Subject: Left robot hand on a stand, 200 a year

We buy teaching equipment for the region's technical colleges and science centres, by open tender. Next on the list is a robot hand of human size on its own stand: a left hand with four fingers and a thumb, which students can command and watch at work. We need 200 a year.

Our lesson software drives six axes and expects eleven joints. Each finger must close by itself, from flat to fist within one second. The thumb must swing across the palm and bend to meet the index finger. Any fingertip, the thumb's included, must lift 0.3 kg. Poses are held for minutes at a time, and when the room's emergency stop cuts the supply, the hand must not drop what it holds. Visitors will pull at it, so 20 N on the pad side of any open finger's tip must do no damage.

The palm may be 85 mm wide, and the whole may stand 220 mm above the bench with its fingers straight. The base must fit a 120 mm circle. Hand and stand travel in a carrying case and may weigh 1 kg together. Our benches have four clearance holes on a 70 mm circle, for M4 bolts from below. Each bench gives 24 V, 2 A at most (48 W), and RS485, through a four-pole, A-coded M8 connector to IEC 61076-2-104. The rooms are dry, at 10 to 30 °C.

Bids are judged on price and on repair. We aim at €3,500 a hand. Our own technicians must be able to change a finger in half an hour with ordinary hand tools.

## Design

**1. What the loads really ask**

Eleven joints on six axes means that five joints are coupled: the middle joint of each finger and the thumb's tip. The other six are four knuckles, the thumb's root and its swivel.

Coupling lengthens the lever. When a finger closes, its tip moves by the knuckle's turn and by the middle joint's. At the pad of the open middle finger this acts like a lever of 111 mm, so 0.3 kg needs 2.94 N × 0.111 m = 0.33 N m, or about 0.34 N m with the finger's own weight. At the very tip the lever is 127 mm, and a visitor's 20 N gives 2.5 N m. The first load sizes the motor, the second the bearings.

**2. Where six drives fit**

- Motors below the wrist with tendons would free the palm. But the hand already stands 198 mm high, and a 35 mm motor with a 21 mm screw would pass 220 mm, even if sunk 22 mm into the stand. Tendons also stretch and need setting by the technicians.
- Gearmotors across the knuckles fail on width: they are 35 mm long, and the knuckles stand 16.5 to 19 mm apart.
- So four motors lie lengthwise in the palm. The fingers fan out, so the motors converge at the heel, to about 13.4 mm between axes. A 12 mm motor leaves just over 1 mm there; a 16 mm one would overlap its neighbour.

**3. A screw that pulls and holds**

A 22:1 gearmotor turns a 4-40 UNC screw, and a bronze push rod is the nut. At 0.23 A the gearhead gives 8.2 × (0.23 − 0.02) × 22 × 0.82 = 31 N mm. With friction of 0.15 the rod pulls 98 N.

A short brass link joins the rod to a crank pin 7.1 mm from the knuckle. The pull gives 0.56 N m open, 0.69 half way and 0.42 in the fist, before friction in pins and guide. I rate the knuckle at 0.4 N m, against the 0.34 needed.

The thread's lead angle is 4.7°, below the friction angle of 8.5°, so a load can't turn it back. That holds the grip without supply, brake or heat. A ball screw would waste less, but would need a brake.

The visitor's 20 N puts 2.5 N m ÷ 5.7 mm = 440 N on the rod. A 3 × 8 mm thrust ball bearing takes it, with 590 N allowed at rest. Pushes the other way go into a threaded bronze ring, set to 0.02 mm of end play.

**4. Fingers that fold by one bar**

A crossed bar runs from the bracket, behind the knuckle, to the distal, in front of the middle joint. For 90° at the knuckle the middle joint folds about 87°, on the little finger 79°. A light torsion spring takes up play.

Channels and distals are 7075 aluminium, because their eyes are thin and hold pressed pins. The brackets are free-cutting steel, in which the bronze rods slide without a liner. Hinge pins are hardened, 2.5 mm, in flanged bronze bushes. The channel is 10 mm wide inside and the lug 9.1; two 0.4 mm flanges leave 0.1 mm of side play.

**5. A thumb that carries its own motor**

A rod from the palm would have to pass through the turning swivel. I put the fifth drive, with the same motor, inside the thumb, so only its leads cross. They run through the swivel's hollow shaft, 3.7 mm in bore and lined with PTFE, and so they twist without changing length.

The swivel needs torque, and it must hold. A gearmotor on its axis would be driven back by a load. A single-start worm on a 17-tooth wheel lets the motor lie in the palm, and locks with the friction of its plain bearings. A 99:1 head gives 0.12 N m; × 17 × 0.3 efficiency = 0.6 N m. At the 0.9 N m peak the teeth carry 0.9 ÷ 6.8 mm = 132 N, so the worm is case-hardened and the wheel is bronze.

Two 7 × 14 mm ball bearings carry the shaft. An arm takes the thumb's load past the soft covers to the palm frame, on two M3 screws in hollow dowels.

**6. A light stand that needs its bolts**

Flange and collar are aluminium. The flange holds about 30 cm³; in steel it would add 150 g and bring the total over 1 kg. A 3 mm steel sole takes the M4 threads. Loose on a table, the hand tips at about 8.5 N × 49 ÷ 190 = 2.2 N at a fingertip, so it must be bolted down.

**7. Supply, leads and sensing**

A round wrist board carries the fuse and the bus's terminating resistor; the main board behind the palm frame has six bridges that report motor current. The peaks add up to 5 × 0.45 + 0.31 = 2.56 A, so the controller holds the sum under 2 A. Hall encoders count from a stop 2° past open. The count is stored when the supply falls, and the locked drives keep it true, which saves absolute encoders. The drives still lack a release by hand; once they have it, a drive so released loses its count and must be homed before the hand is used again.

**8. Making it at 200 a year**

The price aim rules out injection tools for the covers: they are printed in tough resin and painted. It also asks for one motor type in all five screw drives, and for the same bracket, screw, rod and fingertip on every finger.

- Milled: frame, brackets, links, thumb and swivel housings. Inner corners take the cutter's radius.
- Turned: screws, rods, bushes, rings and shafts. The worm's journals, the swivel shaft and the thumb's hinge pins are ground.
- Hobbed on a turned blank: the worm wheel. Coiled: the torsion springs.
- Laser-cut: coupling bars, with reamed eyes, and the sole.
- Press-moulded: nitrile rubber pads, whose tools are small and simple.
- Bought: gearmotors (with a special flange and tang), ball bearings, dowel pins, screws, M8 inlet.

**9. Assembly, and changing a finger**

1. Press in the bushes; bond pads and fingertip backs.
2. Fit screw, bearing, ring, motor and rod to each bracket; pin on the links.
3. Screw the frame to the wrist ring; add wrist board and palm shell.
4. Slide in each finger from above and fix it with two M2 screws from behind.
5. Press yoke, upper bearing (already in its support), wheel and lower bearing onto the swivel shaft, each by its own face. Close the worm housing, build the thumb and screw the arm to the frame.
6. Fit the main board, plug in the leads and close the covers.
7. Connect the inlet, clamp the hand into the collar with eight cone-point screws and home the drives.

To change a finger, remove the back cover (four screws), the main board (four screws, seven plugs) and the bracket's two screws.

**10. Check against the brief**

- Six axes, eleven joints: met.
- Thumb to index finger: met, at 96° of the thumb's 100° swing, with its root 42° and the index knuckle 38° from fully open.
- Dry rooms at 10 to 30 °C: to be tested for warmth under the covers, whose resin bears 55 °C.
- Fist within 1 s: met. The 10 mm stroke takes 0.75 s unloaded, and about 0.9 s at rated current.
- 0.3 kg at any fingertip: met. Fingers need 0.34 of 0.4 N m; the thumb's root needs about 0.33 of 0.5, its own weight included.
- Grip held without supply: met by the five screws at any friction above 0.08. The swivel's worm has 7.1° against a friction angle of 8.5°, a small margin, so it is to be tested. Grease can bring that angle down to 5.7°; 132 N on the teeth then drive the worm back with 132 × 3.2 mm × tan 1.4° = 10 N mm, but the friction at its shoulder holds 0.1 × 132 × 1.8 mm = 24 N mm.
- Release by hand without supply: missed, which could leave a student's finger trapped. Every drive needs one. The screws lie shut in their brackets and in the thumb, the worm behind a bonded plug. How a tool can reach each of the six from outside, and turn it against a full grip, has to be worked out.
- 20 N on an open fingertip: met when bolted down. The thrust bearing sees 440 of 590 N. The three M3 foot screws see 20 × 173 ÷ 3.6 ÷ 3 = 320 N each; even in soft A2-50 stainless they yield only at 210 MPa × 5.03 mm² = 1,060 N.
- Palm 85 mm: met, 76. Height 220 mm: met, 198. Base 120 mm: met, 108.
- Mass 1 kg: met on the budget of 870 g, of which the stand's 330 g is an estimate; to be weighed.
- Bench holes, connector, 24 V and 2 A: met, with four M4 threads on a 70 mm circle and a four-pin, A-coded M8 inlet; the current limit rests on the controller.
- RS485: transceiver and 120 Ω resistor are in the design, but the bench's pin assignment and the lesson software's protocol must be asked of the buyer before release.
- Finger change in half an hour: to be tested.
- €3,500: not costed; the sum has to be worked out from suppliers' prices for 200 a year before we bid. Printed covers, shared finger parts and drives without brakes serve it.

Weak spots I accept: the joints are unsealed; and force is judged from motor current, as there are no touch sensors.

Two more can pinch a hand and must go: the swivel relies on the controller to lower its current when the thumb stands upright; and with the thumb fully open, a gap of about 8 mm shows at its root. Both needs are missed.

- Should the controller fail, the trip of the swivel's bridge still lets 0.34 A through. That gives 8.2 × (0.34 − 0.02) × 99 × 0.75 × 17 × 0.3 = 990 N mm, or 99 N at 10 mm from the swivel's axis. The bridge needs a fixed current limit, to be worked out for the upright thumb: low enough to be safe there, and high enough to start the worm, whose friction must first be measured.
- The gap must be covered. A guard 8 mm longer would strike the yoke as the thumb closes, and a hood 8 mm taller would strike the thumb's drive. A sliding or soft cover between the two has to be worked out.

I haven't put these three changes into the model that follows yet, and I won't release it without them.

design.py (build123d, millimetres) builds the pieces and their assembly, and ends with product, the parts list, where each made piece names the folder of its shop programs. Its other words: bodies: what moves as one, the first standing still; show: about six seconds of the product at work; yearly: how many are made in a year; spec: the ratings, loads, sizes and flows of such a product; harnesses: wires and cables with their ends, holds and runs, cut to length; tolerances: datums, sizes and fits that matter, by piece. Part 1 of 3:

FILE: design.py
"""Five-finger linkage hand, left, with six drives and eleven joints, on its exhibition stand."""

import cmath
import math
from collections import namedtuple
from functools import cache

from build123d import *


X, Y, Z = Vector(1, 0, 0), Vector(0, 1, 0), Vector(0, 0, 1)

# A machined hole: its mouth, its way, and how it is made (drill, flat, ream, pilot, bore, tap, sink).
Bore = namedtuple("Bore", "at way d depth kind lead_in pitch", defaults=("drill", 0, None))
PITCH = {1.6: 0.35, 2: 0.4, 2.5: 0.45, 3: 0.5, 4: 0.7, 8: 0.5, 9: 0.5}


def polar(radius, degrees):
    """A point of a linkage's plane: the real part is dorsal, the imaginary part distal."""
    return cmath.rect(radius, math.radians(degrees))


def uv(point):
    return point.real, point.imag


def around(radius, count, first=0):
    return [uv(polar(radius, first + 360 * k / count)) for k in range(count)]


def cross_bore(point, d, width):
    """A reamed hole through the whole width of a link."""
    return Bore((width / 2, *uv(point)), -X, d, width, "ream", 0.2)


def blind_seat(at, way, d, depth, pilot):
    """A reamed seat, and its drilled pilot, which runs on past the reamer."""
    return [Bore(at, way, d, depth, "ream", 0.2), Bore(Vector(at) + way * depth, way, pilot, 0.55, "pilot")]


# ---- Pins and bushes
PIN_D = 2.5
PIN_PRESS = 2.485  # holds a pin by 15 um at most, which leaves the thinnest 7075 eye under 430 MPa
PIN_RUN = 2.51  # a link's eye on its pin
BUSH_BORE = 2.55  # pressing in closes it by 0.015 in steel and 0.01 in 7075, which leaves 0.035 to 0.046 on the pin
LONG_PIN, BAR_PIN, SHORT_PIN = 14, 8, 6
BUSH_D, BUSH_LENGTH, BUSH_FLANGE_D, BUSH_FLANGE = 3.5, 1.8, 4.4, 0.4
PRESS, SIDE_PLAY = 0.02, 0.05
CUTTER_CORNER = 1.6

# ---- Stand
FLANGE_D, FLANGE_TOP_D, FLANGE_FOOT, FLANGE_RIM, FLANGE_TOP = 108, 79, 0.3, 1.7, 8.5
SOLE_D, SOLE_T = 98, 3
SOLE_SCREWS, SOLE_SCREW_SEAT = around(45, 8), 4.2
TABLE_BOLTS = around(35, 4)  # M4 on a 70 mm circle, for bolts from under a table
COLLAR_D, COLLAR_TOP = 62, 21
COLLAR_PILOT_D, COLLAR_PILOT = 44, 2
COLLAR_SCREWS = around(27, 4, 45)
CLAMP_Z, CLAMP_WAYS = 18, [Vector(*way) for way in around(1, 8, 22.5)]
INLET = Vector(0, COLLAR_D / 2 - 0.6, 14.2)
INLET_THREAD, INLET_REACH = 6.5, 11.2

# ---- Wrist
RING_TOP = 25
SPIGOT_D, SPIGOT_END, SPIGOT_BORE = 38, 15.5, 32
DIMPLE_D, DIMPLE_RISE, CONE_TIP = 2.8, 0.15, 0.75  # each dimple lies a little above its clamp screw, whose cone draws the wrist down
WRIST_DOWEL, WRIST_DOWEL_SINK = (21.8, -2), 3.5  # the hand goes on one way only
DECK_Z, WRIST_BOARD_Z, WRIST_BOARD_D, BOARD_T = 22, 19.5, 31, 1
WRIST_BOARD_SCREWS = around(12.5, 3, 90)
INLET_NOTCH_W, INLET_NOTCH_TOP = 8.4, 18.5  # clears the inlet's whole rear face, at whatever angle its leads stop
DECK_SOCKET, DECK_WINDOW = (1, -8.5), (-5.5, -12.5, 7.5, 0.4, 2.1)  # the window also clears the solder tails of the inlet's socket

# ---- Palm: height, half width, then depth and fullness before the seam and behind it
SEAM_Y, WALL = -4, 1.5
PALM_ROWS = [
    (RING_TOP, 25, 16, 2.4, 24, 2.5),
    (31, 25, 16, 2.4, 24, 2.5),
    (36, 27.3, 16.6, 2.9, 24, 2.8),
    (40, 30.7, 16.9, 3.4, 24, 3.1),
    (45, 33.8, 16.7, 4, 24, 3.5),
    (53, 36, 16.1, 4.6, 24, 3.9),
    (65, 37.2, 15.4, 5, 23.5, 4),
    (80, 37.6, 14.5, 5, 22.3, 4),
    (95, 38, 13.6, 5, 20, 4),
    (102, 38, 13.2, 5, 17.6, 4),
    (109, 37.6, 12.8, 5, 12.5, 4),
]
SHELL_TOP = [(-42, 102), (-21, 102, 3), (-18, 104, 3), (-2, 104, 3), (2, 99.5, 3), (12.7, 99, 3), (18.2, 93.2, 3), (42, 91)]
COVER_TOP = [(-42, 108), (15.5, 108, 3), (22, 97, 3), (42, 97)]
SHELL_LINE_Z, SEAM_W, SEAM_DEPTH = 89.3, 0.5, 0.4
PALM_PAD = [(-31, 99, 4), (0, 99, 3), (3, 96.7, 3), (12.5, 96.5, 2), (18, 90.5, 2), (32, 88, 5), (31.3, 66, 60),
            (26, 46, 20), (17.5, 38, 6), (4, 38, 3), (-2, 46, 6), (-3, 53.3, 3), (-28.5, 53.5, 3), (-31, 68, 30)]
PALM_RIB, PALM_GROOVE, PAD_PROUD = 2.8, 0.6, 0.3
PAD_FLOOR = Plane((0, -18, 40), X, Vector(0, -1, 0).rotate(Axis.X, -3.5))
BEZEL = [(-5, 31.8, 0.8), (3, 31.6, 12), (10.5, 33.3, 5), (13, 37, 0.7), (-1.7, 37, 1)]
VENT = [(-2.2, 33.8, 0.4), (3.5, 33.7, 5), (10.5, 35.7, 0.3), (-0.9, 35.7, 0.4)]
BEZEL_FLOOR, BEZEL_T = -19.2, 1.9

# ---- Palm frame and main board
FRAME_FRONT, FRAME_BACK, BOARD_Y, LEG_TOP = 1.3, 6.5, 8.5, 56
FRAME = [(-20.4, RING_TOP), (14.2, RING_TOP), (14.2, LEG_TOP, 3.2), (34.5, LEG_TOP, 3), (34, 95, 3), (20.5, 95, 3.2), (14, 106, 3), (-33.5, 106, 8),
         (-34.5, 80, 20), (-34.5, LEG_TOP, 3), (-19.4, LEG_TOP, 3.2), (-19.4, 41, 4), (-20.4, 39, 2)]
FRAME_WINDOW = (-11.5, 33.3, 7, 69.5, 3.2)
FOOT_SCREWS = [(x, (FRAME_FRONT + BOARD_Y) / 2) for x in (-11.6, 4.6, 11.6)]  # on both sides of the swivel's motor
SHELL_SCREWS = [(-32.4, 60), (32.4, 60), (8.1, 29.5)]
COVER_SCREWS = [(-15.5, 44.5, BOARD_Y), (10.6, 37, BOARD_Y), (-18.3, 103, FRAME_BACK), (0.3, 103, FRAME_BACK)]  # x, z, y of the frame's face
BOARD_EDGE, BOARD_HALF = 62, 30
MAIN_BOARD = [(-BOARD_HALF, BOARD_EDGE, 1), (BOARD_HALF, BOARD_EDGE, 1), (BOARD_HALF, 93.5, 2), (17, 93.5, 2), (14, 99, 2), (-BOARD_HALF, 99, 3)]
BOARD_SCREWS = [(-17.5, 73), (16.3, 73), (-18, 95.5), (17.3, 90)]
SOCKET_X = {name: 9.9 * (k - 2.5) for k, name in enumerate(("index", "thumb", "middle", "ring", "swivel", "little"))}
BUS_SOCKET_X = -2

# ---- Screw drive, measured along its axis from the gearhead's face
MOTOR_D, CAN_LENGTH, ENCODER_D, ENCODER_LENGTH = 12, 22, 8, 2.5
MOTOR_LENGTH, SWIVEL_MOTOR_LENGTH = (gearhead + CAN_LENGTH + ENCODER_LENGTH for gearhead in (10.5, 13.5))  # two and three stages
MOTOR_PILOT_D, MOTOR_PILOT, MOTOR_FLANGE, TANG = 10, 0.5, 1.2, 1
MOTOR_SCREWS, MOTOR_EAR = [(-4.3, 6.5), (4.3, 6.5)], 1.7
THRUST_BORE, THRUST_D, THRUST_W, THRUST_Z = 3, 8, 3.5, 3.7  # thrust ball bearing F3-8M: 0.99 kN running, 0.59 kN at rest
THRUST_END = THRUST_Z + THRUST_W
THRUST_RING_D, THRUST_RING_W, JOURNAL_D, END_PLAY = 9, 2, 3, 0.02
SCREW_D, SCREW_LEAD, SCREW_START, SCREW_END = 2.845, 0.635, 7.1, 21.5  # thread 4-40 UNC
SCREW_COLLAR_D, SCREW_COLLAR_Z = 5, THRUST_Z - 1
ROD_D, ROD_LENGTH, ROD_THREAD, TONGUE_W, EYE_R = 5, 19, 14.8, 3, 2.1
THUMB_SCREW_END, THUMB_ROD_LENGTH, THUMB_ROD_THREAD, THUMB_ROD_NOSE = 19.5, 13.8, 13.3, 2.3  # 8.3 mm of stroke; six turns stay engaged

# ---- Fingers: X is the knuckle's axis, Y is dorsal, Z runs along the open finger
Finger = namedtuple("Finger", "name knuckle arch fan proximal middle lever bent")
FINGERS = INDEX, MIDDLE, RING, LITTLE = (
    Finger("index", (-28, 0, 113.7), 5, -4, 35, 23.5, 4.6, 88),
    Finger("middle", (-9.2, 0, 114.7), 0, 0, 35, 28, 4.6, 88),
    Finger("ring", (9.7, 0, 111.7), -4, 4, 35, 28, 4.6, 88),
    Finger("little", (26.2, 0, 103.5), -9, 6.5, 30, 17.5, 5, 13),
)
KNUCKLE_TRAVEL = 90
FINGER_W, CHANNEL_W, BACK_Y, BELLY_Y, BACK_WEB, BACK_ROUND, CHEEK_ROUND = 14, 10, 4, -7.3, 1.1, 3, 1.5
LUG_W = CHANNEL_W - 2 * (BUSH_FLANGE + SIDE_PLAY)
CRANK, ROD_Y, LINK_LENGTH, LINK_W = complex(-5, 5), -6, 7, 6
ANCHOR, LEVER_ANGLE, LUG_R = polar(4.5, 59), 149, 2  # pivots of the crossed bar
BAR_T, BAR_W, BAR_X, BAR_SET = 2, 2.4, -1, 0.7  # at the middle joint the shank is set aside to clear the spring
MOTOR_Z, GUIDE_TOP, BRACKET_W, BRACKET_BACK, BRACKET_FRONT = -38.5, -15, 13, 3, ROD_Y - 6.3
OPEN_STOP, OPEN_STOP_R = complex(-1.4, 4.4), 1.4  # the rod end lands here 2 degrees past open, where the works zero the encoder
BRACKET_SCREWS, BRACKET_SCREW_SEAT = (-12.5, -27), 5.3
BAR_SLOT_FLOOR = 0.8
PLATE_START, PLATE_SHORT, PLATE_T, PLATE_PIN_Y = 9, 8, 1.2, -5.3
SIDE_SEAM, SIDE_SEAM_W, SIDE_SEAM_DEPTH = (complex(-2.6, 7.5), complex(-2.6, 14)), 1, 0.3
DISTAL_W, DISTAL_BELLY, DISTAL_SHOULDER, DISTAL_ROUND, DISTAL_SLOT = 12, -5, 4.5, 4, 5
SLOT_END = (complex(4.5, 2.9), complex(-7, 5.7))
TIP_BEND, TIP_BEND_R, TIP_LENGTH, TIP_PLATE, TIP_TAPER, TIP_PEG_Z = 28, 10, 23, 2.2, 6.5, 13
PAD_W, PAD_H, PAD_BELOW, RIB, GROOVE = 10.4, 2.5, 10, 1.7, 0.45
PAD_NOSE, PAD_LIP = 1.2, 1.6  # the pad wraps round the end of the metal, so that a pinch bears on rubber
SPRING_WIRE, SPRING_R, SPRING_PITCH, SPRING_X = 0.5, 2.1, 0.52, -2.18  # 4 to 13 N mm, 390 to 1140 MPa
SPRING_TURNS, SPRING_LEGS, SPRING_PRELOAD = 8, (7.4, 4.4), 45  # degrees in the open finger; it takes up play, and the screw drives both ways

# ---- Thumb swivel: Y runs from its axis back into the palm
SWIVEL = Pos(-27.3, -36, 0) * Rot(0, 0, -18)
SWIVEL_TRAVEL, SWIVEL_OUT = 100, 12
CAP_Z, BLOCK_Z, WORM_Z, SUPPORT_Z, SUPPORT_TOP, SUPPORT_STEP, SUPPORT_RIDGE = 23.1, 28, 34, 40, 43.5, 46, 49.3
BLOCK_R, BLOCK_SIDE, BLOCK_FACE, BLOCK_TAIL, BLOCK_TAIL_SIDE, BLOCK_CHAMFER = 9.5, 16, 12.5, 17.3, -0.5, 0.4
MOTOR_ROOM = 0.4  # over and beside the swivel's motor
# 88 N on the teeth at 0.6 N m, 132 N at 0.9: 340 and 410 MPa on the throated flanks, 87 and 130 MPa at the root of a single tooth
MODULE, WHEEL_TEETH, WHEEL_W, WORM_D, WORM_HALF = 0.8, 17, 4.2, 6.4, 3
WORM_X, WORM_LEAD = (MODULE * WHEEL_TEETH + WORM_D) / 2, math.pi * MODULE
LEAD_ANGLE, BACKLASH = math.degrees(math.atan(MODULE / WORM_D)), 0.08
WHEEL_ROOM_D, WORM_ROOM_D, WORM_ROOM_END = 16.4, THRUST_RING_D - PITCH[THRUST_RING_D], BLOCK_FACE + WORM_HALF + 0.2
WORM_SHOULDERS = (5.5, 15.9)  # from the gearhead's face; they bear on the thrust ring and on the bush
WORM_BUSH_Z = WORM_SHOULDERS[1] + END_PLAY + BUSH_FLANGE
SHAFT_D, SHAFT_BORE, SHAFT_FLAT, SHAFT_TOP = 7, 3.7, 3.2, 48.5
# Two bearings 687, 510 N at rest. In the pinch the swivel's peak puts 315 N on each, the worm's share included
SWIVEL_BEARING_D, SWIVEL_BEARING_W, SWIVEL_BEARING_Z = 14, 3.5, (27.3, 40.2)
SWIVEL_SEAT_D = SWIVEL_BEARING_D + 0.01  # H7: the outer rings slide in, and only the inner ones are tight
INNER_SHOULDER_D, OUTER_SHOULDER_D, LIP_GAP = 9, 12.6, 0.2  # a lip covers each bearing's balls, and keeps the grease in
LOWER_BOSS_D, LOWER_BOSS_Z, UPPER_BOSS_D, UPPER_BOSS_Z, SUPPORT_PILOT_Z = 15.8, 26.5, 16.6, 44.7, 38.7
WHEEL_SCREW_Z, LINER_BORE, LINER_D = 37.5, 3.38, 3.78
STOP_R, STOP_D, STOP_GROOVE, STOP_DEPTH, STOP_TOP = 7, 2.5, 3, 1.8, 46.5  # a stud in a groove under the yoke stops it 2 degrees past each end
BLOCK_SCREWS = [(-6.7, 10.4), (-2.6, 12.6), (-6.7, 14.9)]  # all clear of the yoke
CAP_SCREWS, CAP_SCREW_SEAT = [(-5.9, 8.8), (-3.2, 14.2)], 26
# The support's arm passes under the fingers' motors to the frame. A hollow dowel round each of its two M3 screws locates it,
# and the pair takes the swivel's peak, 2.9 N m in that face, with 390 N each: 55 MPa in their seats
ARM_BOTTOM, ARM_TOP, ARM_LEFT, ARM_RIGHT, ARM_WAIST, ARM_END, ARM_SCREW_SEAT = 25.4, 39.6, -5.6, 1.6, 0.5, 39.8, 45.1
ARM_SCREWS = [((ARM_LEFT + ARM_RIGHT) / 2, (ARM_BOTTOM + ARM_TOP) / 2 + side * 3.7) for side in (-1, 1)]
DOWEL_D, DOWEL_BORE, DOWEL_SINK, DOWEL_PROUD = 4.5, 3.2, 3, 2.2
LEAD_D, LEAD_CLIP = 2.2, (-4.4, 5.8, 12)  # the thumb's bundle and its clip in the near cover
PLUG_D, PLUG_TAIL, PLUG_TAIL_END, PLUG_SINK = 8.6, 3, 6, 0.7
PLUG_WAY, PLUG_NECK_WAY = (Vector(0, -1, 0).rotate(Axis.Z, turn) for turn in (30, 62))

# ---- Thumb: X is the root hinge, Y is dorsal, Z is up on the yoke and runs along the thumb on its body
ROOT_OUT, ROOT_Z, THUMB_LEAN, THUMB_RANGE = 8, 52.5, 36.5, (-25, 45)
YOKE_R, YOKE_BOTTOM, YOKE_TOP, YOKE_SLOT, CRANK_EARS = 10, -7.5, -2.5, 5.6, 9.4
YOKE_SCREW_Z = -5.8
THUMB_LENGTH, THUMB_INNER, THUMB_WEB, KNUCKLE_W = 64, 15, 1, 12.4
THUMB_W, BOSS_W = THUMB_INNER + 2 * BUSH_LENGTH, THUMB_INNER - 2 * (BUSH_FLANGE + SIDE_PLAY)
# Root, tip and trunnion pins are pressed to a set depth into seats reamed in line. At the rod's peak each carries 98 N:
# 150 MPa of bending in the pin, and 110 MPa at the mouth of the shortest seat.
HINGE_HEAD_D, HINGE_HEAD, HINGE_CENTRE_D, HINGE_LENGTH, TRUNNION_SEAT = 3.8, 0.8, 1.2, 6.6, 2.8
THUMB_CRANK, TRUNNION, TRUNNION_Z, THUMB_GUIDE = polar(7.2, 146), complex(-2.7, 20.7), 5.1, 18.4
THUMB_ANCHOR, THUMB_LEVER, THUMB_BAR_T, THUMB_BAR_X = polar(4.3, 18), polar(4.3, 178), 1, KNUCKLE_W / 2 + SIDE_PLAY
SEAT_START, SEAT_SLOPE, SEAT_LENGTH = complex(-11, 22.5), 10, 37  # where the long pad lies
THUMB_ROWS = [(2, 10.4, 7.8, 4.4), (12, 10.9, 9.1, 4.5), (23, 11.2, 10.3, 5.6), (35, 11, 11.3, 6.3), (47, 10.7, 12.3, 6.5),
              (60, 10.4, 13.1, 6.5)]  # z, half width, back, corner
THUMB_COVER = [(1.8, 3), (-1.8, 3.2, 1), (-5.6, 5, 5), (-11, 14.8, 3), (-10.9, 22.5, 1), (-4.4, 59.6, 1), (14, 59.6), (14, 4.5)]
THUMB_BEVEL = 4  # a band along the pad
THUMB_SCREWS, THUMB_SCREW_SEAT = [(0, 37), (0, 28), (2.8, 11)], 10.1
HOOD_ROWS = [(YOKE_TOP, -17.9, 9.8), (-1.2, -17.3, 8.9), (0.5, -16.1, 7.8), (3, -14.9, 7), (8.5, -13.7, 6.3), (13.5, -12.4, 5.7)]  # z, nose, half width
HOOD_WALL, GUARD_R, GUARD_PEG = 1.1, 18.7, -2.7
THUMB_TIP_SEAT, THUMB_TIP_SLOPE, THUMB_TIP_LENGTH, THUMB_TIP_ROUND = complex(1.5, 7.5), 4, 18.5, 3
THUMB_HEEL, THUMB_NAIL_SLOPE, THUMB_NAIL_LENGTH = complex(10.6, 2), 10, 25


# ======== Linkages

def angle_of(point):
    return math.degrees(cmath.phase(point))


def meet(a, reach_a, b, reach_b):
    """The pin that lies reach_a from a and reach_b from b, on the palm side."""
    gap = abs(b - a)
    return a + polar(reach_a, angle_of(b - a) + math.degrees(math.acos((gap ** 2 + reach_a ** 2 - reach_b ** 2) / (2 * gap * reach_a))))


def link_at(point, degrees=0, x=0):
    return Pos(x, *uv(point)) * Rot(degrees, 0, 0)


def link_between(a, b, x=0):
    return link_at(a, angle_of(b - a) - 90, x)


def pin_at(point=0j, x=0, way=1):
    """Lays a turned piece's Z along the hinge axes."""
    return Pos(x, *uv(point)) * Rot(0, 90 * way, 0)


def facing(at, way):
    return Plane(at, z_dir=way).location


def lever(finger):
    return polar(finger.lever, LEVER_ANGLE)


def bar_length(finger):
    return abs(1j * finger.proximal + lever(finger) - ANCHOR)


def plate_pin(finger):
    return complex(PLATE_PIN_Y, (PLATE_START + finger.proximal - PLATE_SHORT) / 2)


FingerPose = namedtuple("FingerPose", "base drive rod link proximal bar distal curl")


def finger_pose(finger):
    base = Pos(finger.knuckle) * Rot(0, 0, finger.arch) * Rot(0, finger.fan, 0)
    crank, joint = CRANK * polar(1, finger.bent), polar(finger.proximal, 90 + finger.bent)
    eye = complex(ROD_Y, crank.imag - math.sqrt(LINK_LENGTH ** 2 - (crank.real - ROD_Y) ** 2))
    bar_end = meet(ANCHOR, bar_length(finger), joint, finger.lever)
    total = (angle_of(bar_end - joint) - LEVER_ANGLE) % 360
    return FingerPose(base, base * Pos(0, ROD_Y, MOTOR_Z), base * link_at(eye), base * link_between(eye, crank), base * Rot(finger.bent, 0, 0),
                      base * link_between(ANCHOR, bar_end, BAR_X), base * link_at(joint, total), total - finger.bent)


POSE = {finger: finger_pose(finger) for finger in FINGERS}
POSES = list(POSE.values())
YOKE = Pos(SWIVEL.position) * Rot(0, 0, 90 - SWIVEL_OUT) * Pos(0, ROOT_OUT, ROOT_Z)
THUMB = YOKE * Rot(-THUMB_LEAN, 0, 0)
THUMB_TIP = THUMB * Pos(0, 0, THUMB_LENGTH)
THUMB_EYE, YOKE_ANCHOR = THUMB_CRANK * polar(1, THUMB_LEAN), THUMB_ANCHOR * polar(1, -THUMB_LEAN)
THUMB_DRIVE = THUMB * link_between(TRUNNION, THUMB_EYE) * Pos(0, 0, -TRUNNION_Z)
THUMB_ROD = THUMB_DRIVE * Pos(0, 0, TRUNNION_Z + abs(THUMB_EYE - TRUNNION))
THUMB_BAR = THUMB * link_between(THUMB_ANCHOR, 1j * THUMB_LENGTH + THUMB_LEVER, THUMB_BAR_X + THUMB_BAR_T / 2)
THUMB_BAR_LENGTH = abs(1j * THUMB_LENGTH + THUMB_LEVER - THUMB_ANCHOR)
SEAT = link_at(SEAT_START, -SEAT_SLOPE)
THUMB_NAIL = link_at(THUMB_HEEL, THUMB_NAIL_SLOPE)
TIP_SEAT = link_at(THUMB_TIP_SEAT, -THUMB_TIP_SLOPE)
WORM_DRIVE = Pos(WORM_X, BLOCK_FACE, WORM_Z) * Rot(90, 0, 0)
WORM_MOTOR = Rot(0, 0, 90)
SCREW_DRIVES = [pose.drive for pose in POSES] + [THUMB_DRIVE * Rot(0, 0, 180)]
BOARD = Plane((0, BOARD_Y, 0), -X, Y).location
WRIST_BOARD = Plane((0, 0, WRIST_BOARD_Z), -X, -Z).location


def tip_frame(finger):
    """Stands on the palm-side corner of the fixed bend, with Z along the fingertip."""
    return link_at(complex(DISTAL_BELLY, finger.middle - (BACK_Y - DISTAL_BELLY) * math.tan(math.radians(TIP_BEND / 2))), TIP_BEND)


def point(place, *at):
    return (place * Pos(*at)).position


def way(place, direction):
    return point(place, direction) - place.position


def placed(place, bores):
    return [bore._replace(at=point(place, Vector(bore.at)), way=way(place, bore.way)) for bore in bores]


# ======== Sketches and features

def upward(edges):
    face = Face(Wire(edges))
    return face if face.normal_at().Z > 0 else -face


def outline(corners):
    """A face through corners (u, v), or (u, v, radius) where the corner is rounded."""
    spots, runs = [Vector(c[0], c[1]) for c in corners], []
    for k, corner in enumerate(corners):
        here = spots[k]
        back, on = (spots[k - 1] - here).normalized(), (spots[(k + 1) % len(spots)] - here).normalized()
        if len(corner) == 2:
            runs.append([here])
            continue
        radius, half = corner[2], math.acos(back.dot(on)) / 2
        reach, bulge = radius / math.tan(half), radius / math.sin(half) - radius
        runs.append([here + back * reach, here + (back + on).normalized() * bulge, here + on * reach])
    return joined(runs)


def belt(circles):
    """The face inside a belt led anticlockwise round circles (centre, radius); a negative radius is a hollow."""
    normals = [polar(1, angle_of(b - a) - math.degrees(math.acos((r - s) / abs(b - a)))) for (a, r), (b, s) in zip(circles, circles[1:] + circles[:1])]
    runs = []
    for k, (centre, radius) in enumerate(circles):
        turn = math.copysign(math.copysign(1, radius) * angle_of(normals[k] / normals[k - 1]) % 360, radius)
        runs.append([Vector(*uv(centre + normals[k - 1] * polar(radius, turn * share))) for share in ((0, 0.5, 1) if radius else (0,))])
    return joined(runs)


def joined(runs):
    arcs = [Edge.make_three_point_arc(*run) for run in runs if len(run) == 3]
    return upward(arcs + [Edge.make_line(a[-1], b[0]) for a, b in zip(runs, runs[1:] + runs[:1]) if (a[-1] - b[0]).length > 1e-5])


def across(profile, width, x=0, mode=Mode.ADD):
    """Extrudes a side profile (y, z) along the hinge axes."""
    return extrude(Plane.YZ.offset(x - width / 2) * profile, width, X, mode=mode)


def upright(profile, z0, z1, mode=Mode.ADD):
    """Extrudes a plan (x, y) from z0 to z1."""
    return extrude(Plane.XY.offset(z0) * profile, z1 - z0, Z, mode=mode)


def backward(profile, y0, y1, mode=Mode.ADD, place=Location()):
    """Extrudes a front view (x, z) from y0 to y1."""
    return extrude(place * (Plane.XZ.offset(-y0) * profile), y1 - y0, way(place, Y), mode=mode)


def window(u0, v0, u1, v1, *radius):
    return outline([(u0, v0, *radius), (u1, v0, *radius), (u1, v1, *radius), (u0, v1, *radius)])


def disc(u, v, d):
    return Pos(u, v) * Face(Wire.make_circle(d / 2))


def turned(profile, mode=Mode.ADD):
    """Revolves a half section (radius, z) about Z."""
    return revolve(Plane.XZ * outline(profile), Axis.Z, mode=mode)


def pitch_of(bore):
    return bore.pitch or PITCH[bore.d]


def core_depth(bore):
    return bore.depth + 1.5 * pitch_of(bore) + 0.05


def drill(bores):
    tools = []
    for bore in bores:
        mouth, r = Plane(bore.at, z_dir=bore.way), bore.d / 2
        tools.append(Solid.make_cone(r, r - bore.depth, bore.depth, mouth) if bore.kind == "sink" else Solid.make_cylinder(r, bore.depth, mouth))
        if bore.kind == "tap":
            tools.append(Solid.make_cylinder(r - pitch_of(bore) / 2, core_depth(bore), mouth))
        if bore.kind == "pilot":
            tools.append(Solid.make_cone(r, 0, 0.6 * r, mouth.offset(bore.depth)))
        if bore.lead_in:
            tools.append(Solid.make_cone(r + bore.lead_in, r - 0.1, bore.lead_in + 0.1, mouth))
    add(tools, mode=Mode.SUBTRACT)


def ribs(start, end, pitch):
    """Stations along a ribbed pad: the distance, and 1 at the foot of a groove."""
    count = round((end - start) / pitch)
    steps = [(k + share, sunk) for k in range(count) for share, sunk in ((0, 1), (0.25, 0), (0.75, 0))] + [(count, 1)]
    return [(start + (end - start) * step / count, sunk) for step, sunk in steps]


def dome(width, height):
    """A pad's section: flat on its seat, bulging toward -Y."""
    r = width / 2
    return upward([Edge.make_bezier((-r, 0), (-0.9 * r, -height * 4 / 3), (0.9 * r, -height * 4 / 3), (r, 0)), Edge.make_line((r, 0), (-r, 0))])


def round_end(left, radius):
    """The share of the full size that remains so far before a round end."""
    return math.sqrt(1 - (1 - min(left / radius, 1)) ** 2)


def palm_row(z):
    """The palm's sizes at z, on curves through the rows that never overshoot them."""
    rates = [[(q - p) / (b[0] - a[0]) for p, q in zip(a, b)] for a, b in zip(PALM_ROWS, PALM_ROWS[1:])]
    slopes = [rates[0], *([2 * p * q / (p + q) if p * q > 0 else 0 for p, q in zip(a, b)] for a, b in zip(rates, rates[1:])), rates[-1]]
    k = sum(row[0] < z for row in PALM_ROWS[1:-1])
    step = PALM_ROWS[k + 1][0] - PALM_ROWS[k][0]
    t = (z - PALM_ROWS[k][0]) / step
    return [a + (b - a) * t * t * (3 - 2 * t) + step * t * (1 - t) * (p * (1 - t) - q * t)
            for a, b, p, q in zip(PALM_ROWS[k], PALM_ROWS[k + 1], slopes[k], slopes[k + 1])][1:]


def palm_curve(z, side, inset=0):
    """Half of the palm's outline at z: side -1 lies before the seam, 1 behind it."""
    half, *sizes = palm_row(z)
    depth, fullness = sizes[:2] if side < 0 else sizes[2:]
    half -= inset * math.hypot(1, palm_row(z + 0.5)[0] - palm_row(z - 0.5)[0])
    rays = [polar(1, degrees) for degrees in range(0, 181, 15)]
    spots = [ray / (abs(ray.real) ** fullness + abs(ray.imag) ** fullness) ** (1 / fullness) for ray in rays]
    lean = Y * side * (depth - inset) * math.radians(15)
    return Edge.make_spline([Vector(half * s.real, SEAM_Y + side * (depth - inset) * s.imag) for s in spots], [lean, -lean],
                            parameters=list(range(len(spots))), scale=False)


def palm_section(z, side, inset=0, past=0):
    curve = palm_curve(z, side, inset)
    ends = [curve @ 1, *([curve @ 1 - Y * side * past, curve @ 0 - Y * side * past] if past else []), curve @ 0]
    return Pos(0, 0, z) * upward([curve, *(Edge.make_line(a, b) for a, b in zip(ends, ends[1:]))])


@cache
def palm_body(side, inset=0):
    """One half of the palm's skin, or with an inset the room inside it."""
    heights = range(RING_TOP - 3 * bool(inset), PALM_ROWS[-1][0] + 1 + 3 * bool(inset), 3)
    return Solid.make_loft([palm_section(z, side, inset, bool(inset)).outer_wire() for z in heights])


# ======== Stand and wrist

SOLE_BORES = [Bore((x, y, SOLE_T), -Z, d, SOLE_T, "tap") for d, spots in ((2.5, SOLE_SCREWS), (4, TABLE_BOLTS)) for x, y in spots]


def make_stand_sole():
    with BuildPart() as sole:
        upright(disc(0, 0, SOLE_D - 0.6), 0, SOLE_T)
        drill(SOLE_BORES)
    return sole.part


FLANGE_BORES = [
    *(Bore((x, y, FLANGE_TOP), -Z, 6.2, FLANGE_TOP - SOLE_SCREW_SEAT, "flat") for x, y in SOLE_SCREWS),
    *(Bore((x, y, SOLE_SCREW_SEAT), -Z, 2.9, SOLE_SCREW_SEAT - SOLE_T) for x, y in SOLE_SCREWS),
    *(Bore((x, y, FLANGE_TOP), -Z, 3.4, FLANGE_TOP - SOLE_T) for x, y in COLLAR_SCREWS),
    *(Bore((x, y, SOLE_T), Z, 7.1, 2, "sink") for x, y in COLLAR_SCREWS),
    *(Bore((x, y, SOLE_T), Z, 5, 4, "flat") for x, y in TABLE_BOLTS),
]
FLANGE_OUTSIDE = [(FLANGE_TOP_D / 2, FLANGE_TOP), (FLANGE_D / 2, FLANGE_RIM), (FLANGE_D / 2, FLANGE_FOOT)]
FLANGE_INSIDE = [(SOLE_D / 2, FLANGE_FOOT), (SOLE_D / 2, SOLE_T), (COLLAR_PILOT_D / 2, SOLE_T), (COLLAR_PILOT_D / 2, FLANGE_TOP - 0.5),
                 (COLLAR_PILOT_D / 2 + 0.5, FLANGE_TOP)]


def make_stand_flange():
    with BuildPart() as flange:
        turned(FLANGE_OUTSIDE + FLANGE_INSIDE)
        drill(FLANGE_BORES)
    return flange.part


COLLAR_WALL = (COLLAR_D - SPIGOT_D) / 2
COLLAR_BORES = [
    *(Bore((x, y, FLANGE_TOP), Z, 3, 8, "tap") for x, y in COLLAR_SCREWS),
    *(Bore(out * COLLAR_D / 2 + Z * CLAMP_Z, -out, 3, COLLAR_WALL + 0.2, "tap") for out in CLAMP_WAYS),
    Bore((*WRIST_DOWEL, COLLAR_TOP), -Z, PIN_PRESS, WRIST_DOWEL_SINK, "ream", 0.2),
    Bore((*WRIST_DOWEL, COLLAR_TOP - WRIST_DOWEL_SINK), -Z, 2.3, 1),
    Bore(INLET + Y, -Y, 10.4, 1, "flat"),
    Bore(INLET, -Y, 8, INLET_THREAD + 1, "tap"),
    Bore(INLET, -Y, 7.5, COLLAR_WALL),
]
PILOT_R, COLLAR_FOOT = COLLAR_PILOT_D / 2 - 0.04, FLANGE_TOP - COLLAR_PILOT
COLLAR_SECTION = [(SPIGOT_D / 2, COLLAR_FOOT), (PILOT_R - 0.4, COLLAR_FOOT), (PILOT_R, COLLAR_FOOT + 0.4), (PILOT_R, FLANGE_TOP), (COLLAR_D / 2, FLANGE_TOP),
                  (COLLAR_D / 2, COLLAR_TOP - 0.5), (COLLAR_D / 2 - 0.5, COLLAR_TOP), (SPIGOT_D / 2 + 0.4, COLLAR_TOP), (SPIGOT_D / 2, COLLAR_TOP - 0.4)]


def make_stand_collar():
    with BuildPart() as collar:
        turned(COLLAR_SECTION)
        drill(COLLAR_BORES)
    return collar.part


RING_BORES = [
    *(Bore((x, y, DECK_Z), Z, 3.2, RING_TOP - DECK_Z) for x, y in FOOT_SCREWS),
    *(Bore((x, y, WRIST_BOARD_Z), Z, 2, RING_TOP - WRIST_BOARD_Z, "tap") for x, y in WRIST_BOARD_SCREWS),
    Bore((*WRIST_DOWEL, COLLAR_TOP), Z, PIN_D + 0.1, RING_TOP - COLLAR_TOP, "drill", 0.3),
]
SPIGOT_R = SPIGOT_D / 2 - 0.04
SPIGOT_SECTION = [(SPIGOT_BORE / 2, SPIGOT_END), (SPIGOT_R - 0.4, SPIGOT_END), (SPIGOT_R, SPIGOT_END + 0.4), (SPIGOT_R, COLLAR_TOP), (SPIGOT_BORE / 2, COLLAR_TOP)]
DIMPLES = [Bore(out * SPIGOT_R + Z * (CLAMP_Z + DIMPLE_RISE), -out, 1.2, 1.4, "drill", (DIMPLE_D - 1.2) / 2) for out in CLAMP_WAYS]


def make_wrist_ring():
    with BuildPart() as ring:
        upright(upward([palm_curve(RING_TOP, side) for side in (-1, 1)]), COLLAR_TOP, RING_TOP)
        turned(SPIGOT_SECTION)
        upright(disc(0, 0, SPIGOT_BORE), WRIST_BOARD_Z, COLLAR_TOP)
        with BuildSketch(Plane.XY.offset(WRIST_BOARD_Z)) as pocket:  # three lobes stay, and carry the board
            Circle(SPIGOT_BORE / 2)
            with PolarLocations(15.5, 3, 90):
                SlotCenterToCenter(6, 4.6, mode=Mode.SUBTRACT)
            fillet([v for v in pocket.vertices() if math.hypot(v.X, v.Y) > 15.9 and abs(v.Y) > 1], 2.1)
        extrude(amount=DECK_Z - WRIST_BOARD_Z, mode=Mode.SUBTRACT)
        upright(window(*DECK_WINDOW), DECK_Z, RING_TOP, Mode.SUBTRACT)
        upright(window(-INLET_NOTCH_W / 2, SPIGOT_BORE / 2 - 1, INLET_NOTCH_W / 2, SPIGOT_R + 1), SPIGOT_END, INLET_NOTCH_TOP, Mode.SUBTRACT)
        drill(RING_BORES + DIMPLES)
    return ring.part


def make_wrist_board():
    with BuildPart() as board:
        upright(disc(0, 0, WRIST_BOARD_D), 0, BOARD_T)
        with Locations(*WRIST_BOARD_SCREWS):
            Hole(1.1)
    return board.part


# ======== Palm

FRAME_BORES = [
    *(Bore((x, y, RING_TOP), Z, 3, 5.8, "tap") for x, y in FOOT_SCREWS),
    *(Bore((x, BOARD_Y, z), -Y, 2, BOARD_Y - FRAME_FRONT, "tap") for x, z in BOARD_SCREWS),
    *(Bore((x, y, z), -Y, 2, y - FRAME_FRONT, "tap") for x, z, y in COVER_SCREWS),
    *(Bore((x, FRAME_BACK, z), -Y, 2.4, FRAME_BACK - FRAME_FRONT) for x, z in SHELL_SCREWS),
    Bore((SHELL_SCREWS[2][0], BOARD_Y, SHELL_SCREWS[2][1]), -Y, 4.2, BOARD_Y - FRAME_BACK, "flat"),
    *(bore for x, z in ARM_SCREWS for bore in placed(SWIVEL, [
        *blind_seat((x, ARM_END, z), Y, DOWEL_D, DOWEL_PROUD + 0.2, DOWEL_D - 0.2), Bore((x, ARM_END, z), Y, DOWEL_BORE, ARM_SCREW_SEAT + 1.5 - ARM_END),
        Bore((x, ARM_SCREW_SEAT + 2.5, z), -Y, 5.8, 2.5, "flat")])),
    *(bore for pose in POSES for z in BRACKET_SCREWS for bore in placed(pose.base, [
        Bore((0, BRACKET_SCREW_SEAT + 2.5, z), -Y, 4.2, 2.5, "flat"), Bore((0, BRACKET_SCREW_SEAT, z), -Y, 2.4, BRACKET_SCREW_SEAT - BRACKET_BACK)])),
]
ARM_SEAT = (ARM_LEFT - 5, RING_TOP - 5, ARM_RIGHT + 3, ARM_TOP + 0.3)
BRACKET_SLOT = (-BRACKET_W / 2 - SIDE_PLAY, MOTOR_Z - 4.5, BRACKET_W / 2 + SIDE_PLAY, 10, 2.1)


def make_palm_frame():
    with BuildPart() as frame:
        backward(outline(FRAME), FRAME_FRONT, BOARD_Y)
        backward(window(*FRAME_WINDOW), FRAME_FRONT, BOARD_Y, Mode.SUBTRACT)
        backward(window(*ARM_SEAT), ARM_END - 5, ARM_END, Mode.SUBTRACT, SWIVEL)
        backward(disc(WORM_X, WORM_Z, MOTOR_D + 2 * MOTOR_ROOM), ARM_END, ARM_END + 15, Mode.SUBTRACT, SWIVEL)
        backward(window(-40, LEG_TOP - 2, 40, 120), FRAME_BACK, BOARD_Y, Mode.SUBTRACT)
        for x, z in BOARD_SCREWS:
            backward(disc(x, z, 4.4), FRAME_BACK, BOARD_Y)
        for pose in POSES:  # each slot sets its finger's arch and fan
            backward(window(*BRACKET_SLOT), -2, BRACKET_BACK, Mode.SUBTRACT, pose.base)
        drill(FRAME_BORES)
    return frame.part


def make_main_board():
    with BuildPart() as board:
        upright(outline([(-x, *rest) for x, *rest in MAIN_BOARD]), 0, BOARD_T)
        with Locations(*((-x, z) for x, z in BOARD_SCREWS)):
            Hole(1.1)
    return board.part


def above(edge, drop=0):
    return outline([(x - drop / 2, z - drop, *radius) for x, z, *radius in edge] + [(edge[-1][0], 120), (edge[0][0], 120)])


def make_palm_shell():
    with BuildPart() as room:
        add(palm_body(-1, WALL))
        split(bisect_by=PAD_FLOOR.offset(-1.2), keep=Keep.BOTTOM)
        for x, z in SHELL_SCREWS:
            backward(disc(x, z, 5), -25, 0, Mode.SUBTRACT)
        for pose in POSES:  # a grip on the pad goes through these rests into the knuckle brackets
            backward(window(-4, MOTOR_Z + 1, 4, MOTOR_Z + 8, 1), -25, BRACKET_FRONT - 0.2, Mode.SUBTRACT, pose.base)
    with BuildPart() as opening:  # for the thumb's swivel
        backward(window(-BLOCK_R - 0.4, RING_TOP - 3, BLOCK_SIDE + MOTOR_ROOM, SUPPORT_RIDGE + 0.7, 1.2), 0, 34)
        upright(window(-BLOCK_R - 5, 0, 0, 34), RING_TOP - 1, ARM_TOP - 1.5)
    with BuildPart() as seam:  # a shadow line where the back cover meets it
        backward(window(-45, RING_TOP - 1, 45, PALM_ROWS[-1][0]), SEAM_Y - SEAM_W, SEAM_Y + SEAM_W)
        add(palm_body(-1, SEAM_DEPTH), mode=Mode.SUBTRACT)
    with BuildPart() as cheek:  # hides the swivel's motor
        upright(window(BLOCK_SIDE + MOTOR_ROOM, BLOCK_FACE + 0.4, BLOCK_SIDE + MOTOR_ROOM + 1.3, 23.6, 0.6), RING_TOP, SUPPORT_Z - 0.3)
    with BuildPart() as shell:
        add(palm_body(-1))
        add(room.part, mode=Mode.SUBTRACT)
        backward(above(SHELL_TOP), -30, 0, Mode.SUBTRACT)
        add(pad_prism(0.15), mode=Mode.SUBTRACT)
        add(SWIVEL * opening.part, mode=Mode.SUBTRACT)
        add(SWIVEL * cheek.part)
        backward(Face(outline(BEZEL).outer_wire().offset_2d(0.1)), -30, BEZEL_FLOOR, Mode.SUBTRACT)
        backward(outline(VENT), -30, -15, Mode.SUBTRACT)
        line = Pos(0, 0, SHELL_LINE_Z) * window(22, -20, 40, 0) - palm_section(SHELL_LINE_Z, -1, SEAM_DEPTH + 0.1, 5)
        extrude(line.faces(), SEAM_W, Z, mode=Mode.SUBTRACT)
        add(seam.part, mode=Mode.SUBTRACT)
        for x, z in SHELL_SCREWS:  # bosses with bonded brass inserts
            backward(disc(x, z, 5), SEAM_Y, FRAME_FRONT)
            drill([Bore((x, FRAME_FRONT, z), -Y, 3.1, 3), Bore((x, FRAME_FRONT, z), -Y, 2.4, 5.5)])
    return shell.part


def make_back_cover():
    with BuildPart() as room:
        add(palm_body(1, WALL))
        backward(above(COVER_TOP, 1.3), -10, 30, Mode.SUBTRACT)
        for x, z, y in COVER_SCREWS:
            backward(disc(x, z, 6.6), y, 30, Mode.SUBTRACT)
    with BuildPart() as cover:
        add(palm_body(1))
        backward(above(COVER_TOP), -10, 30, Mode.SUBTRACT)
        add(room.part, mode=Mode.SUBTRACT)
        for pose in POSES:  # a notch for each knuckle
            backward(window(-FINGER_W / 2 - 0.5, -10, FINGER_W / 2 + 0.5, 10), -10, BACK_Y + 0.6, Mode.SUBTRACT, pose.base)
        for x, z, y in COVER_SCREWS:
            drill([Bore((x, y + WALL, z), Y, 4.3, 20), Bore((x, y, z), Y, 2.4, WALL)])
    return cover.part


def pad_prism(gap=0):
    with BuildPart(mode=Mode.PRIVATE) as prism:
        backward(Face(outline(PALM_PAD).outer_wire().offset_2d(gap)) if gap else outline(PALM_PAD), -30, 0)
        split(bisect_by=PAD_FLOOR)
    return prism.part


def make_palm_pad():
    with BuildPart() as pad:
        loft([palm_section(z, -1, PALM_GROOVE * sunk - PAD_PROUD) for z, sunk in ribs(37.6, 99.3, PALM_RIB)], ruled=True)
        add(pad_prism(), mode=Mode.INTERSECT)
    return pad.part


def make_vent_bezel():
    with BuildPart() as bezel:
        backward(outline(BEZEL), BEZEL_FLOOR - BEZEL_T, BEZEL_FLOOR)
        fillet(bezel.faces().sort_by(Axis.Y)[0].edges(), 0.6)
        backward(outline(VENT), -30, 0, Mode.SUBTRACT)
    return bezel.part


# ======== Screw drive

def drive_bores(shoulder, *beyond):
    """The gearhead's pilot and the two screws that clock it, and the thread in which the thrust ring runs up to the shaft's shoulder."""
    floor = MOTOR_PILOT + 0.1
    return [Bore((0, 0, 0), Z, MOTOR_PILOT_D, floor, "bore", 0.2), Bore((0, 0, floor), Z, THRUST_RING_D, shoulder + 0.3 - floor, "tap"),
            *(Bore((x, y, 0), Z, 1.6, 3.4, "tap") for x, y in MOTOR_SCREWS), *beyond]


def guide_bores(length):
    return drive_bores(SCREW_COLLAR_Z, Bore((0, 0, 0), Z, THRUST_D + 0.02, THRUST_END, "bore"), Bore((0, 0, THRUST_END), Z, ROD_D, length - THRUST_END, "ream"))


# The screw's collar is shut in both ways: a grip pulls it onto the ball thrust bearing, a push on the finger's back onto the bronze ring.
# A rod that overruns the closed end lands on the bearing's standing washer, and so backs off freely.
COUPLING_Z, COUPLING_SLOT, SCREW_RELIEF = 1, 1.6, 1.1
JOURNAL = [(JOURNAL_D / 2 - 0.2, COUPLING_Z), (JOURNAL_D / 2 - 0.015, COUPLING_Z + 0.2)]


def screw_section(end):
    return [*JOURNAL, (JOURNAL[1][0], SCREW_COLLAR_Z), (SCREW_COLLAR_D / 2, SCREW_COLLAR_Z), (SCREW_COLLAR_D / 2, THRUST_Z),
            *((THRUST_BORE / 2 - 0.01, z) for z in (THRUST_Z, SCREW_START - SCREW_RELIEF)), (1, SCREW_START - SCREW_RELIEF), (1, SCREW_START),
            (SCREW_D / 2, SCREW_START), (SCREW_D / 2, end - 0.45), (SCREW_D / 2 - 0.45, end)]


def drive_screw(end):
    with BuildPart() as screw:
        turned([(0, COUPLING_Z), *screw_section(end), (0, end)])
        across(window(-TANG / 2, 0, TANG / 2, COUPLING_Z + COUPLING_SLOT), 8, mode=Mode.SUBTRACT)
    return screw.part


def make_lead_screw():
    return drive_screw(SCREW_END)


def make_thumb_lead_screw():
    return drive_screw(THUMB_SCREW_END)


THRUST_RING = [(THRUST_RING_D / 2 - 0.3, 0), (THRUST_RING_D / 2, -0.3), (THRUST_RING_D / 2, -THRUST_RING_W)]
THRUST_RING_BORES = [Bore((x, y, -THRUST_RING_W), Z, 1.2, 1) for x, y in around(2.9, 2)]  # for a pin driver


def make_thrust_ring():  # screwed in until the shaft has its end play, and locked there
    with BuildPart() as thrust_ring:
        turned([(JOURNAL_D / 2, 0), *THRUST_RING, (JOURNAL_D / 2, -THRUST_RING_W)])
        drill(THRUST_RING_BORES)
    return thrust_ring.part


ROD_SHOULDER = -2.6
ROD_BORES = [Bore((0, 0, -ROD_LENGTH), Z, SCREW_D, ROD_THREAD, "tap", pitch=SCREW_LEAD), cross_bore(0j, PIN_RUN, TONGUE_W - 0.1)]
ROD_R = ROD_D / 2 - 0.02
PUSH_ROD = [(ROD_R - 0.3, -ROD_LENGTH), (ROD_R, 0.3 - ROD_LENGTH), (ROD_R, 0.3), (1, EYE_R)]


def make_push_rod():
    with BuildPart() as rod:
        turned([(0, -ROD_LENGTH), *PUSH_ROD, (0, EYE_R)])
        for side in (-1, 1):
            across(window(-3, ROD_SHOULDER, 3, 3), 2, side * (TONGUE_W / 2 + 0.95), Mode.SUBTRACT)
        drill(ROD_BORES)
    return rod.part


THUMB_ROD_BORES = [Bore((0, 0, -THUMB_ROD_LENGTH), Z, SCREW_D, THUMB_ROD_THREAD, "tap", pitch=SCREW_LEAD), cross_bore(0j, PIN_RUN, 2 * ROD_R)]
THUMB_ROD_SECTION = [(ROD_R - 0.3, -THUMB_ROD_LENGTH), (ROD_R, 0.3 - THUMB_ROD_LENGTH), (ROD_R, THUMB_ROD_NOSE - 0.8), (ROD_R - 0.8, THUMB_ROD_NOSE)]


def make_thumb_rod():  # round to its nose; the tap's lead runs out in the eye, so that the thread is full up to the pin
    with BuildPart() as rod:
        turned([(0, -THUMB_ROD_LENGTH), *THUMB_ROD_SECTION, (0, THUMB_ROD_NOSE)])
        drill(THUMB_ROD_BORES)
    return rod.part


BUSH_R = (BUSH_D + PRESS) / 2
BUSH_SECTION = [(BUSH_BORE / 2, -BUSH_FLANGE), (BUSH_FLANGE_D / 2, -BUSH_FLANGE), (BUSH_FLANGE_D / 2, 0), (BUSH_R, 0), (BUSH_R, BUSH_LENGTH - 0.3),
                (BUSH_R - 0.12, BUSH_LENGTH), (BUSH_BORE / 2, BUSH_LENGTH)]


def make_bush():
    with BuildPart() as bush:
        turned(BUSH_SECTION)
    return bush.part


# ======== Fingers

BRACKET_BORES = [
    cross_bore(0j, BUSH_D, LUG_W), cross_bore(ANCHOR, PIN_PRESS, LUG_W),
    *placed(Pos(0, ROD_Y, MOTOR_Z), guide_bores(GUIDE_TOP - MOTOR_Z)),
    *(Bore((0, BRACKET_BACK, z), -Y, 2, depth, "tap") for z, depth in zip(BRACKET_SCREWS, (4.8, 4.4))),
    Bore((0, ROD_Y - 3.8, -24), Y, 2.5, 1.8, "flat"),  # grease hole
]

def make_knuckle_bracket():
    neck, guide, front, step = -1.8, ROD_Y - 3.8, BRACKET_FRONT, MOTOR_Z + 9
    with BuildPart() as bracket:
        across(outline([(front, MOTOR_Z), (BRACKET_BACK, MOTOR_Z), (BRACKET_BACK, -8), (neck, -8), (neck, GUIDE_TOP, CUTTER_CORNER),
                        (guide, GUIDE_TOP, 0.5), (guide, step, CUTTER_CORNER), (front, step, 0.5)]), BRACKET_W)
        across(belt([(complex(BRACKET_BACK, -8), 0), (complex(BRACKET_BACK + 3, 0), -3), (ANCHOR, LUG_R), (OPEN_STOP, OPEN_STOP_R), (0j, 3),
                     (complex(neck - 2, -3.3), -2), (complex(neck, -8), 0)]), BRACKET_W)
        for side in (-1, 1):
            across(window(-8, -9.5, 8, 8), 4, side * (LUG_W / 2 + 2), Mode.SUBTRACT)
        across(window(-8, BAR_SLOT_FLOOR, 8, 8), BAR_T + 0.2, BAR_X, Mode.SUBTRACT)
        drill(BRACKET_BORES)
    return bracket.part


LINK_HEAD_W, FORK_DEPTH = CHANNEL_W - 0.2, 2.8
LINK_BORES = [cross_bore(0j, PIN_PRESS, LINK_W), cross_bore(1j * LINK_LENGTH, PIN_RUN, LINK_HEAD_W)]


def make_rod_end():
    with BuildPart() as link:
        across(belt([(0j, EYE_R), (1j * LINK_LENGTH, EYE_R)]), LINK_W)
        across(disc(0, LINK_LENGTH, 2 * EYE_R), LINK_HEAD_W)
        across(window(-3, -3, 3, FORK_DEPTH), TONGUE_W, mode=Mode.SUBTRACT)
        drill(LINK_BORES)
    return link.part


def channel_bores(finger):
    return [cross_bore(pin, PIN_PRESS, FINGER_W) for pin in (0j, CRANK, plate_pin(finger), 1j * finger.proximal)]


def proximal_channel(finger):
    length, half = finger.proximal, FINGER_W / 2
    with BuildPart() as blend:  # rounds the cheeks of the middle joint
        backward(window(-half - 1, length, half + 1, length + BACK_Y + 1), -BACK_Y - 1, BACK_Y + 1)
        rim = outline([(-half - 0.01, 0), (half + 0.01, 0), *((side * (half + 0.01), BACK_Y + 0.01, CHEEK_ROUND) for side in (1, -1))])
        revolve(Plane((0, 0, length), X, Y) * rim, Axis((0, 0, length), X), mode=Mode.SUBTRACT)
    with BuildPart() as run_out:  # where the blend ends on the palm side
        end = Plane((0, -BACK_Y - CHEEK_ROUND - 0.02, length), X, Y)
        foot = half - CHEEK_ROUND + 0.02
        revolve(end * (window(foot, 0, half + 1, 2 * CHEEK_ROUND) - disc(foot, 2 * CHEEK_ROUND, 2 * CHEEK_ROUND)).face(), Axis(end.origin, X))
        mirror(about=Plane.YZ)
    with BuildPart() as channel:
        across(belt([(0j, BACK_Y), (1j * length, BACK_Y), (complex(-BACK_Y - 2.1, length - 4.3), -2.1),
                     (complex(BELLY_Y, length - PLATE_SHORT), 0), (CRANK, CRANK.real - BELLY_Y)]), FINGER_W)
        upright(outline([(-half, -9), (half, -9), (half, BACK_Y, BACK_ROUND), (-half, BACK_Y, BACK_ROUND)]), -5, length + 5, Mode.INTERSECT)
        add(blend.part, mode=Mode.SUBTRACT)
        add(run_out.part, mode=Mode.SUBTRACT)
        across(window(-9, -5, BACK_Y - BACK_WEB, length + 5), CHANNEL_W, mode=Mode.SUBTRACT)
        for z0, z1 in ((-10, 7.5), (length - 3.6, length + 10)):
            backward(window(-CHANNEL_W / 2, z0, CHANNEL_W / 2, z1, 1.3), 0, 5, Mode.SUBTRACT)
        backward(window(BAR_X - 1.5, 0, BAR_X + 1.5, 14, 1.4), 0, 5, Mode.SUBTRACT)  # the bar rises here as the finger folds
        for side in (-1, 1):
            across(belt([(end, SIDE_SEAM_W / 2) for end in SIDE_SEAM]), 2 * SIDE_SEAM_DEPTH, side * half, Mode.SUBTRACT)
        drill(channel_bores(finger))
    return channel.part


def make_proximal_channel():
    return proximal_channel(MIDDLE)


def make_little_channel():
    return proximal_channel(LITTLE)


def plate_bores(finger):
    return [cross_bore(plate_pin(finger), PIN_D + 0.1, CHANNEL_W - 0.1)._replace(kind="drill", lead_in=0.1)]


def proximal_plate(finger):
    end, middle, half = finger.proximal - PLATE_SHORT, plate_pin(finger).imag, FINGER_W / 2
    with BuildPart() as plate:
        upright(outline([(-half, BELLY_Y - PLATE_T, 1), (half, BELLY_Y - PLATE_T, 1), (half, BELLY_Y), (-half, BELLY_Y)]), PLATE_START, end)
        backward(disc(0, end + 10.5, 24), -10, 0, Mode.SUBTRACT)  # room for the folded pad
        across(window(BELLY_Y, middle - 3, PLATE_PIN_Y + 1.9, middle + 3), CHANNEL_W - 0.1)
        drill(plate_bores(finger))
    return plate.part


def make_proximal_plate():
    return proximal_plate(MIDDLE)


def make_little_plate():
    return proximal_plate(LITTLE)


def bar_bores(length, thickness):
    return [Bore((thickness / 2, 0, z), -X, PIN_RUN, thickness, "ream") for z in (0, length)]


def coupling_bar(length, thickness, aside=BAR_SET):
    with BuildPart() as bar:
        with BuildSketch(Plane.YZ) as blank:
            with Locations((0, 0), (0, length)):
                Circle(LUG_R)
            Polygon((-BAR_W / 2, 0), (BAR_W / 2, 0), (BAR_W / 2 - aside, length), (-BAR_W / 2 - aside, length), align=None)
            fillet([v for v in blank.vertices() if 0.3 < v.Y < length - 0.3], 1)
        extrude(amount=thickness / 2, both=True)
        drill(bar_bores(length, thickness))
    return bar.part


def make_coupling_bar():
    return coupling_bar(bar_length(MIDDLE), BAR_T)


def make_little_bar():
    return coupling_bar(bar_length(LITTLE), BAR_T)


def distal_bores(finger):
    return [cross_bore(0j, BUSH_D, LUG_W), cross_bore(lever(finger), PIN_PRESS, LUG_W),
            *placed(tip_frame(finger), [Bore((0, TIP_PLATE, TIP_PEG_Z), -Y, 4, TIP_PLATE)])]


def tip_plan(start, end, width):
    return outline([(-width / 2, start), (width / 2, start), (width / 2, end, width / 2 - 0.5), (-width / 2, end, width / 2 - 0.5)])


def distal_profile(finger):
    tip, half = tip_frame(finger), math.radians(TIP_BEND)
    on_tip = lambda y, z: tuple(point(tip, 0, y, z))[1:]
    ledge = (finger.middle - on_tip(TIP_PLATE, 0)[1]) / math.cos(half)
    return outline([(BACK_Y, DISTAL_SHOULDER), (BACK_Y, finger.middle), (*on_tip(TIP_PLATE, ledge), 2.1), on_tip(TIP_PLATE, TIP_LENGTH),
                    on_tip(0, TIP_LENGTH), (*on_tip(0, 0), TIP_BEND_R), (DISTAL_BELLY, DISTAL_SHOULDER)])


def distal_body(finger):
    half = DISTAL_W / 2
    with BuildPart() as body:
        across(distal_profile(finger), DISTAL_W)
        across(belt([(0j, BACK_Y), (complex(BACK_Y, 6), 0), (complex(DISTAL_BELLY + 0.5, 6), 0), (lever(finger), LUG_R)]), LUG_W)
        upright(outline([(-half, -30), (half, -30), (half, BACK_Y, DISTAL_ROUND), (-half, BACK_Y, DISTAL_ROUND)]), -5, 60, Mode.INTERSECT)
        backward(tip_plan(-50, TIP_LENGTH, DISTAL_W), -30, 30, Mode.INTERSECT, tip_frame(finger))
        across(outline([(5, -5), *map(uv, SLOT_END), (-7, -5)]), DISTAL_SLOT, mode=Mode.SUBTRACT)
        drill(distal_bores(finger))
    return body.part


def make_index_distal():
    return distal_body(INDEX)


def make_long_distal():
    return distal_body(MIDDLE)


def make_little_distal():
    return distal_body(LITTLE)


def make_fingertip_back():
    depth = BACK_Y - DISTAL_BELLY
    with BuildPart() as body:
        across(distal_profile(MIDDLE), DISTAL_W + 2)
        across(window(0, 0, 10, MIDDLE.middle), DISTAL_W + 2)
    with BuildPart() as back:
        backward(tip_plan(-3, TIP_LENGTH, DISTAL_W), TIP_PLATE, depth + 1)
        split(bisect_by=Plane((0, depth, 0), z_dir=Y.rotate(Axis.X, TIP_TAPER)), keep=Keep.BOTTOM)
        fillet(back.faces().sort_by(Axis.Y)[-1].edges().sort_by(Axis.Z)[1:], DISTAL_ROUND)
        add(tip_frame(MIDDLE).inverse() * body.part, mode=Mode.SUBTRACT)
        backward(disc(0, TIP_PEG_Z, 3.8), TIP_PLATE - 1.6, TIP_PLATE)
    return back.part


def finger_pad_stations():
    """Places along the pad's seat, which follows the fixed bend, with the distance left to the tip."""
    reach, arc = TIP_BEND_R * math.tan(math.radians(TIP_BEND / 2)), TIP_BEND_R * math.radians(TIP_BEND)
    end, stations = TIP_LENGTH + PAD_NOSE + 0.2 - reach, []
    for s, sunk in ribs(reach - PAD_BELOW - arc, end - 0.2, RIB):
        on_arc = min(max(s, -arc), 0)
        place = Pos(0, -TIP_BEND_R, reach) * Rot(math.degrees(on_arc / TIP_BEND_R), 0, 0) * Pos(0, TIP_BEND_R, s - on_arc)
        stations.append((place, end - s, sunk))
    return stations


def make_finger_pad():
    stations = [(place, PAD_W * round_end(left, PAD_W / 2 - 1), (PAD_H - GROOVE * sunk) * round_end(left, PAD_H)) for place, left, sunk in finger_pad_stations()]
    rim = [(width / 2, place.position.Z) for place, width, _ in stations if place.position.Z > TIP_LENGTH - 2]
    with BuildPart() as pad:
        loft([place * dome(width, height) for place, width, height in stations], ruled=True)
        backward((outline(rim + [(-x, z) for x, z in rim[::-1]]) - tip_plan(0, TIP_LENGTH, DISTAL_W)).face(), 0, PAD_LIP)
    return pad.part


def spring_angles(finger):
    """Where the coil starts and how far it winds, with one leg on the channel's back and one on the end of the distal's slot."""
    first, last = complex(SPRING_R, -SPRING_LEGS[0]), complex(SPRING_R, SPRING_LEGS[1])
    wall = angle_of(SLOT_END[1] - SLOT_END[0]) - 90
    touch = lambda distance, leg: math.degrees(math.acos((distance - SPRING_WIRE / 2) / abs(leg)))
    start = -touch(BACK_Y - BACK_WEB, first) - angle_of(first)
    end = wall + touch((SLOT_END[0] / polar(1, wall)).real, last) - angle_of(last)
    return start, 360 * SPRING_TURNS + end - start + POSE[finger].curl
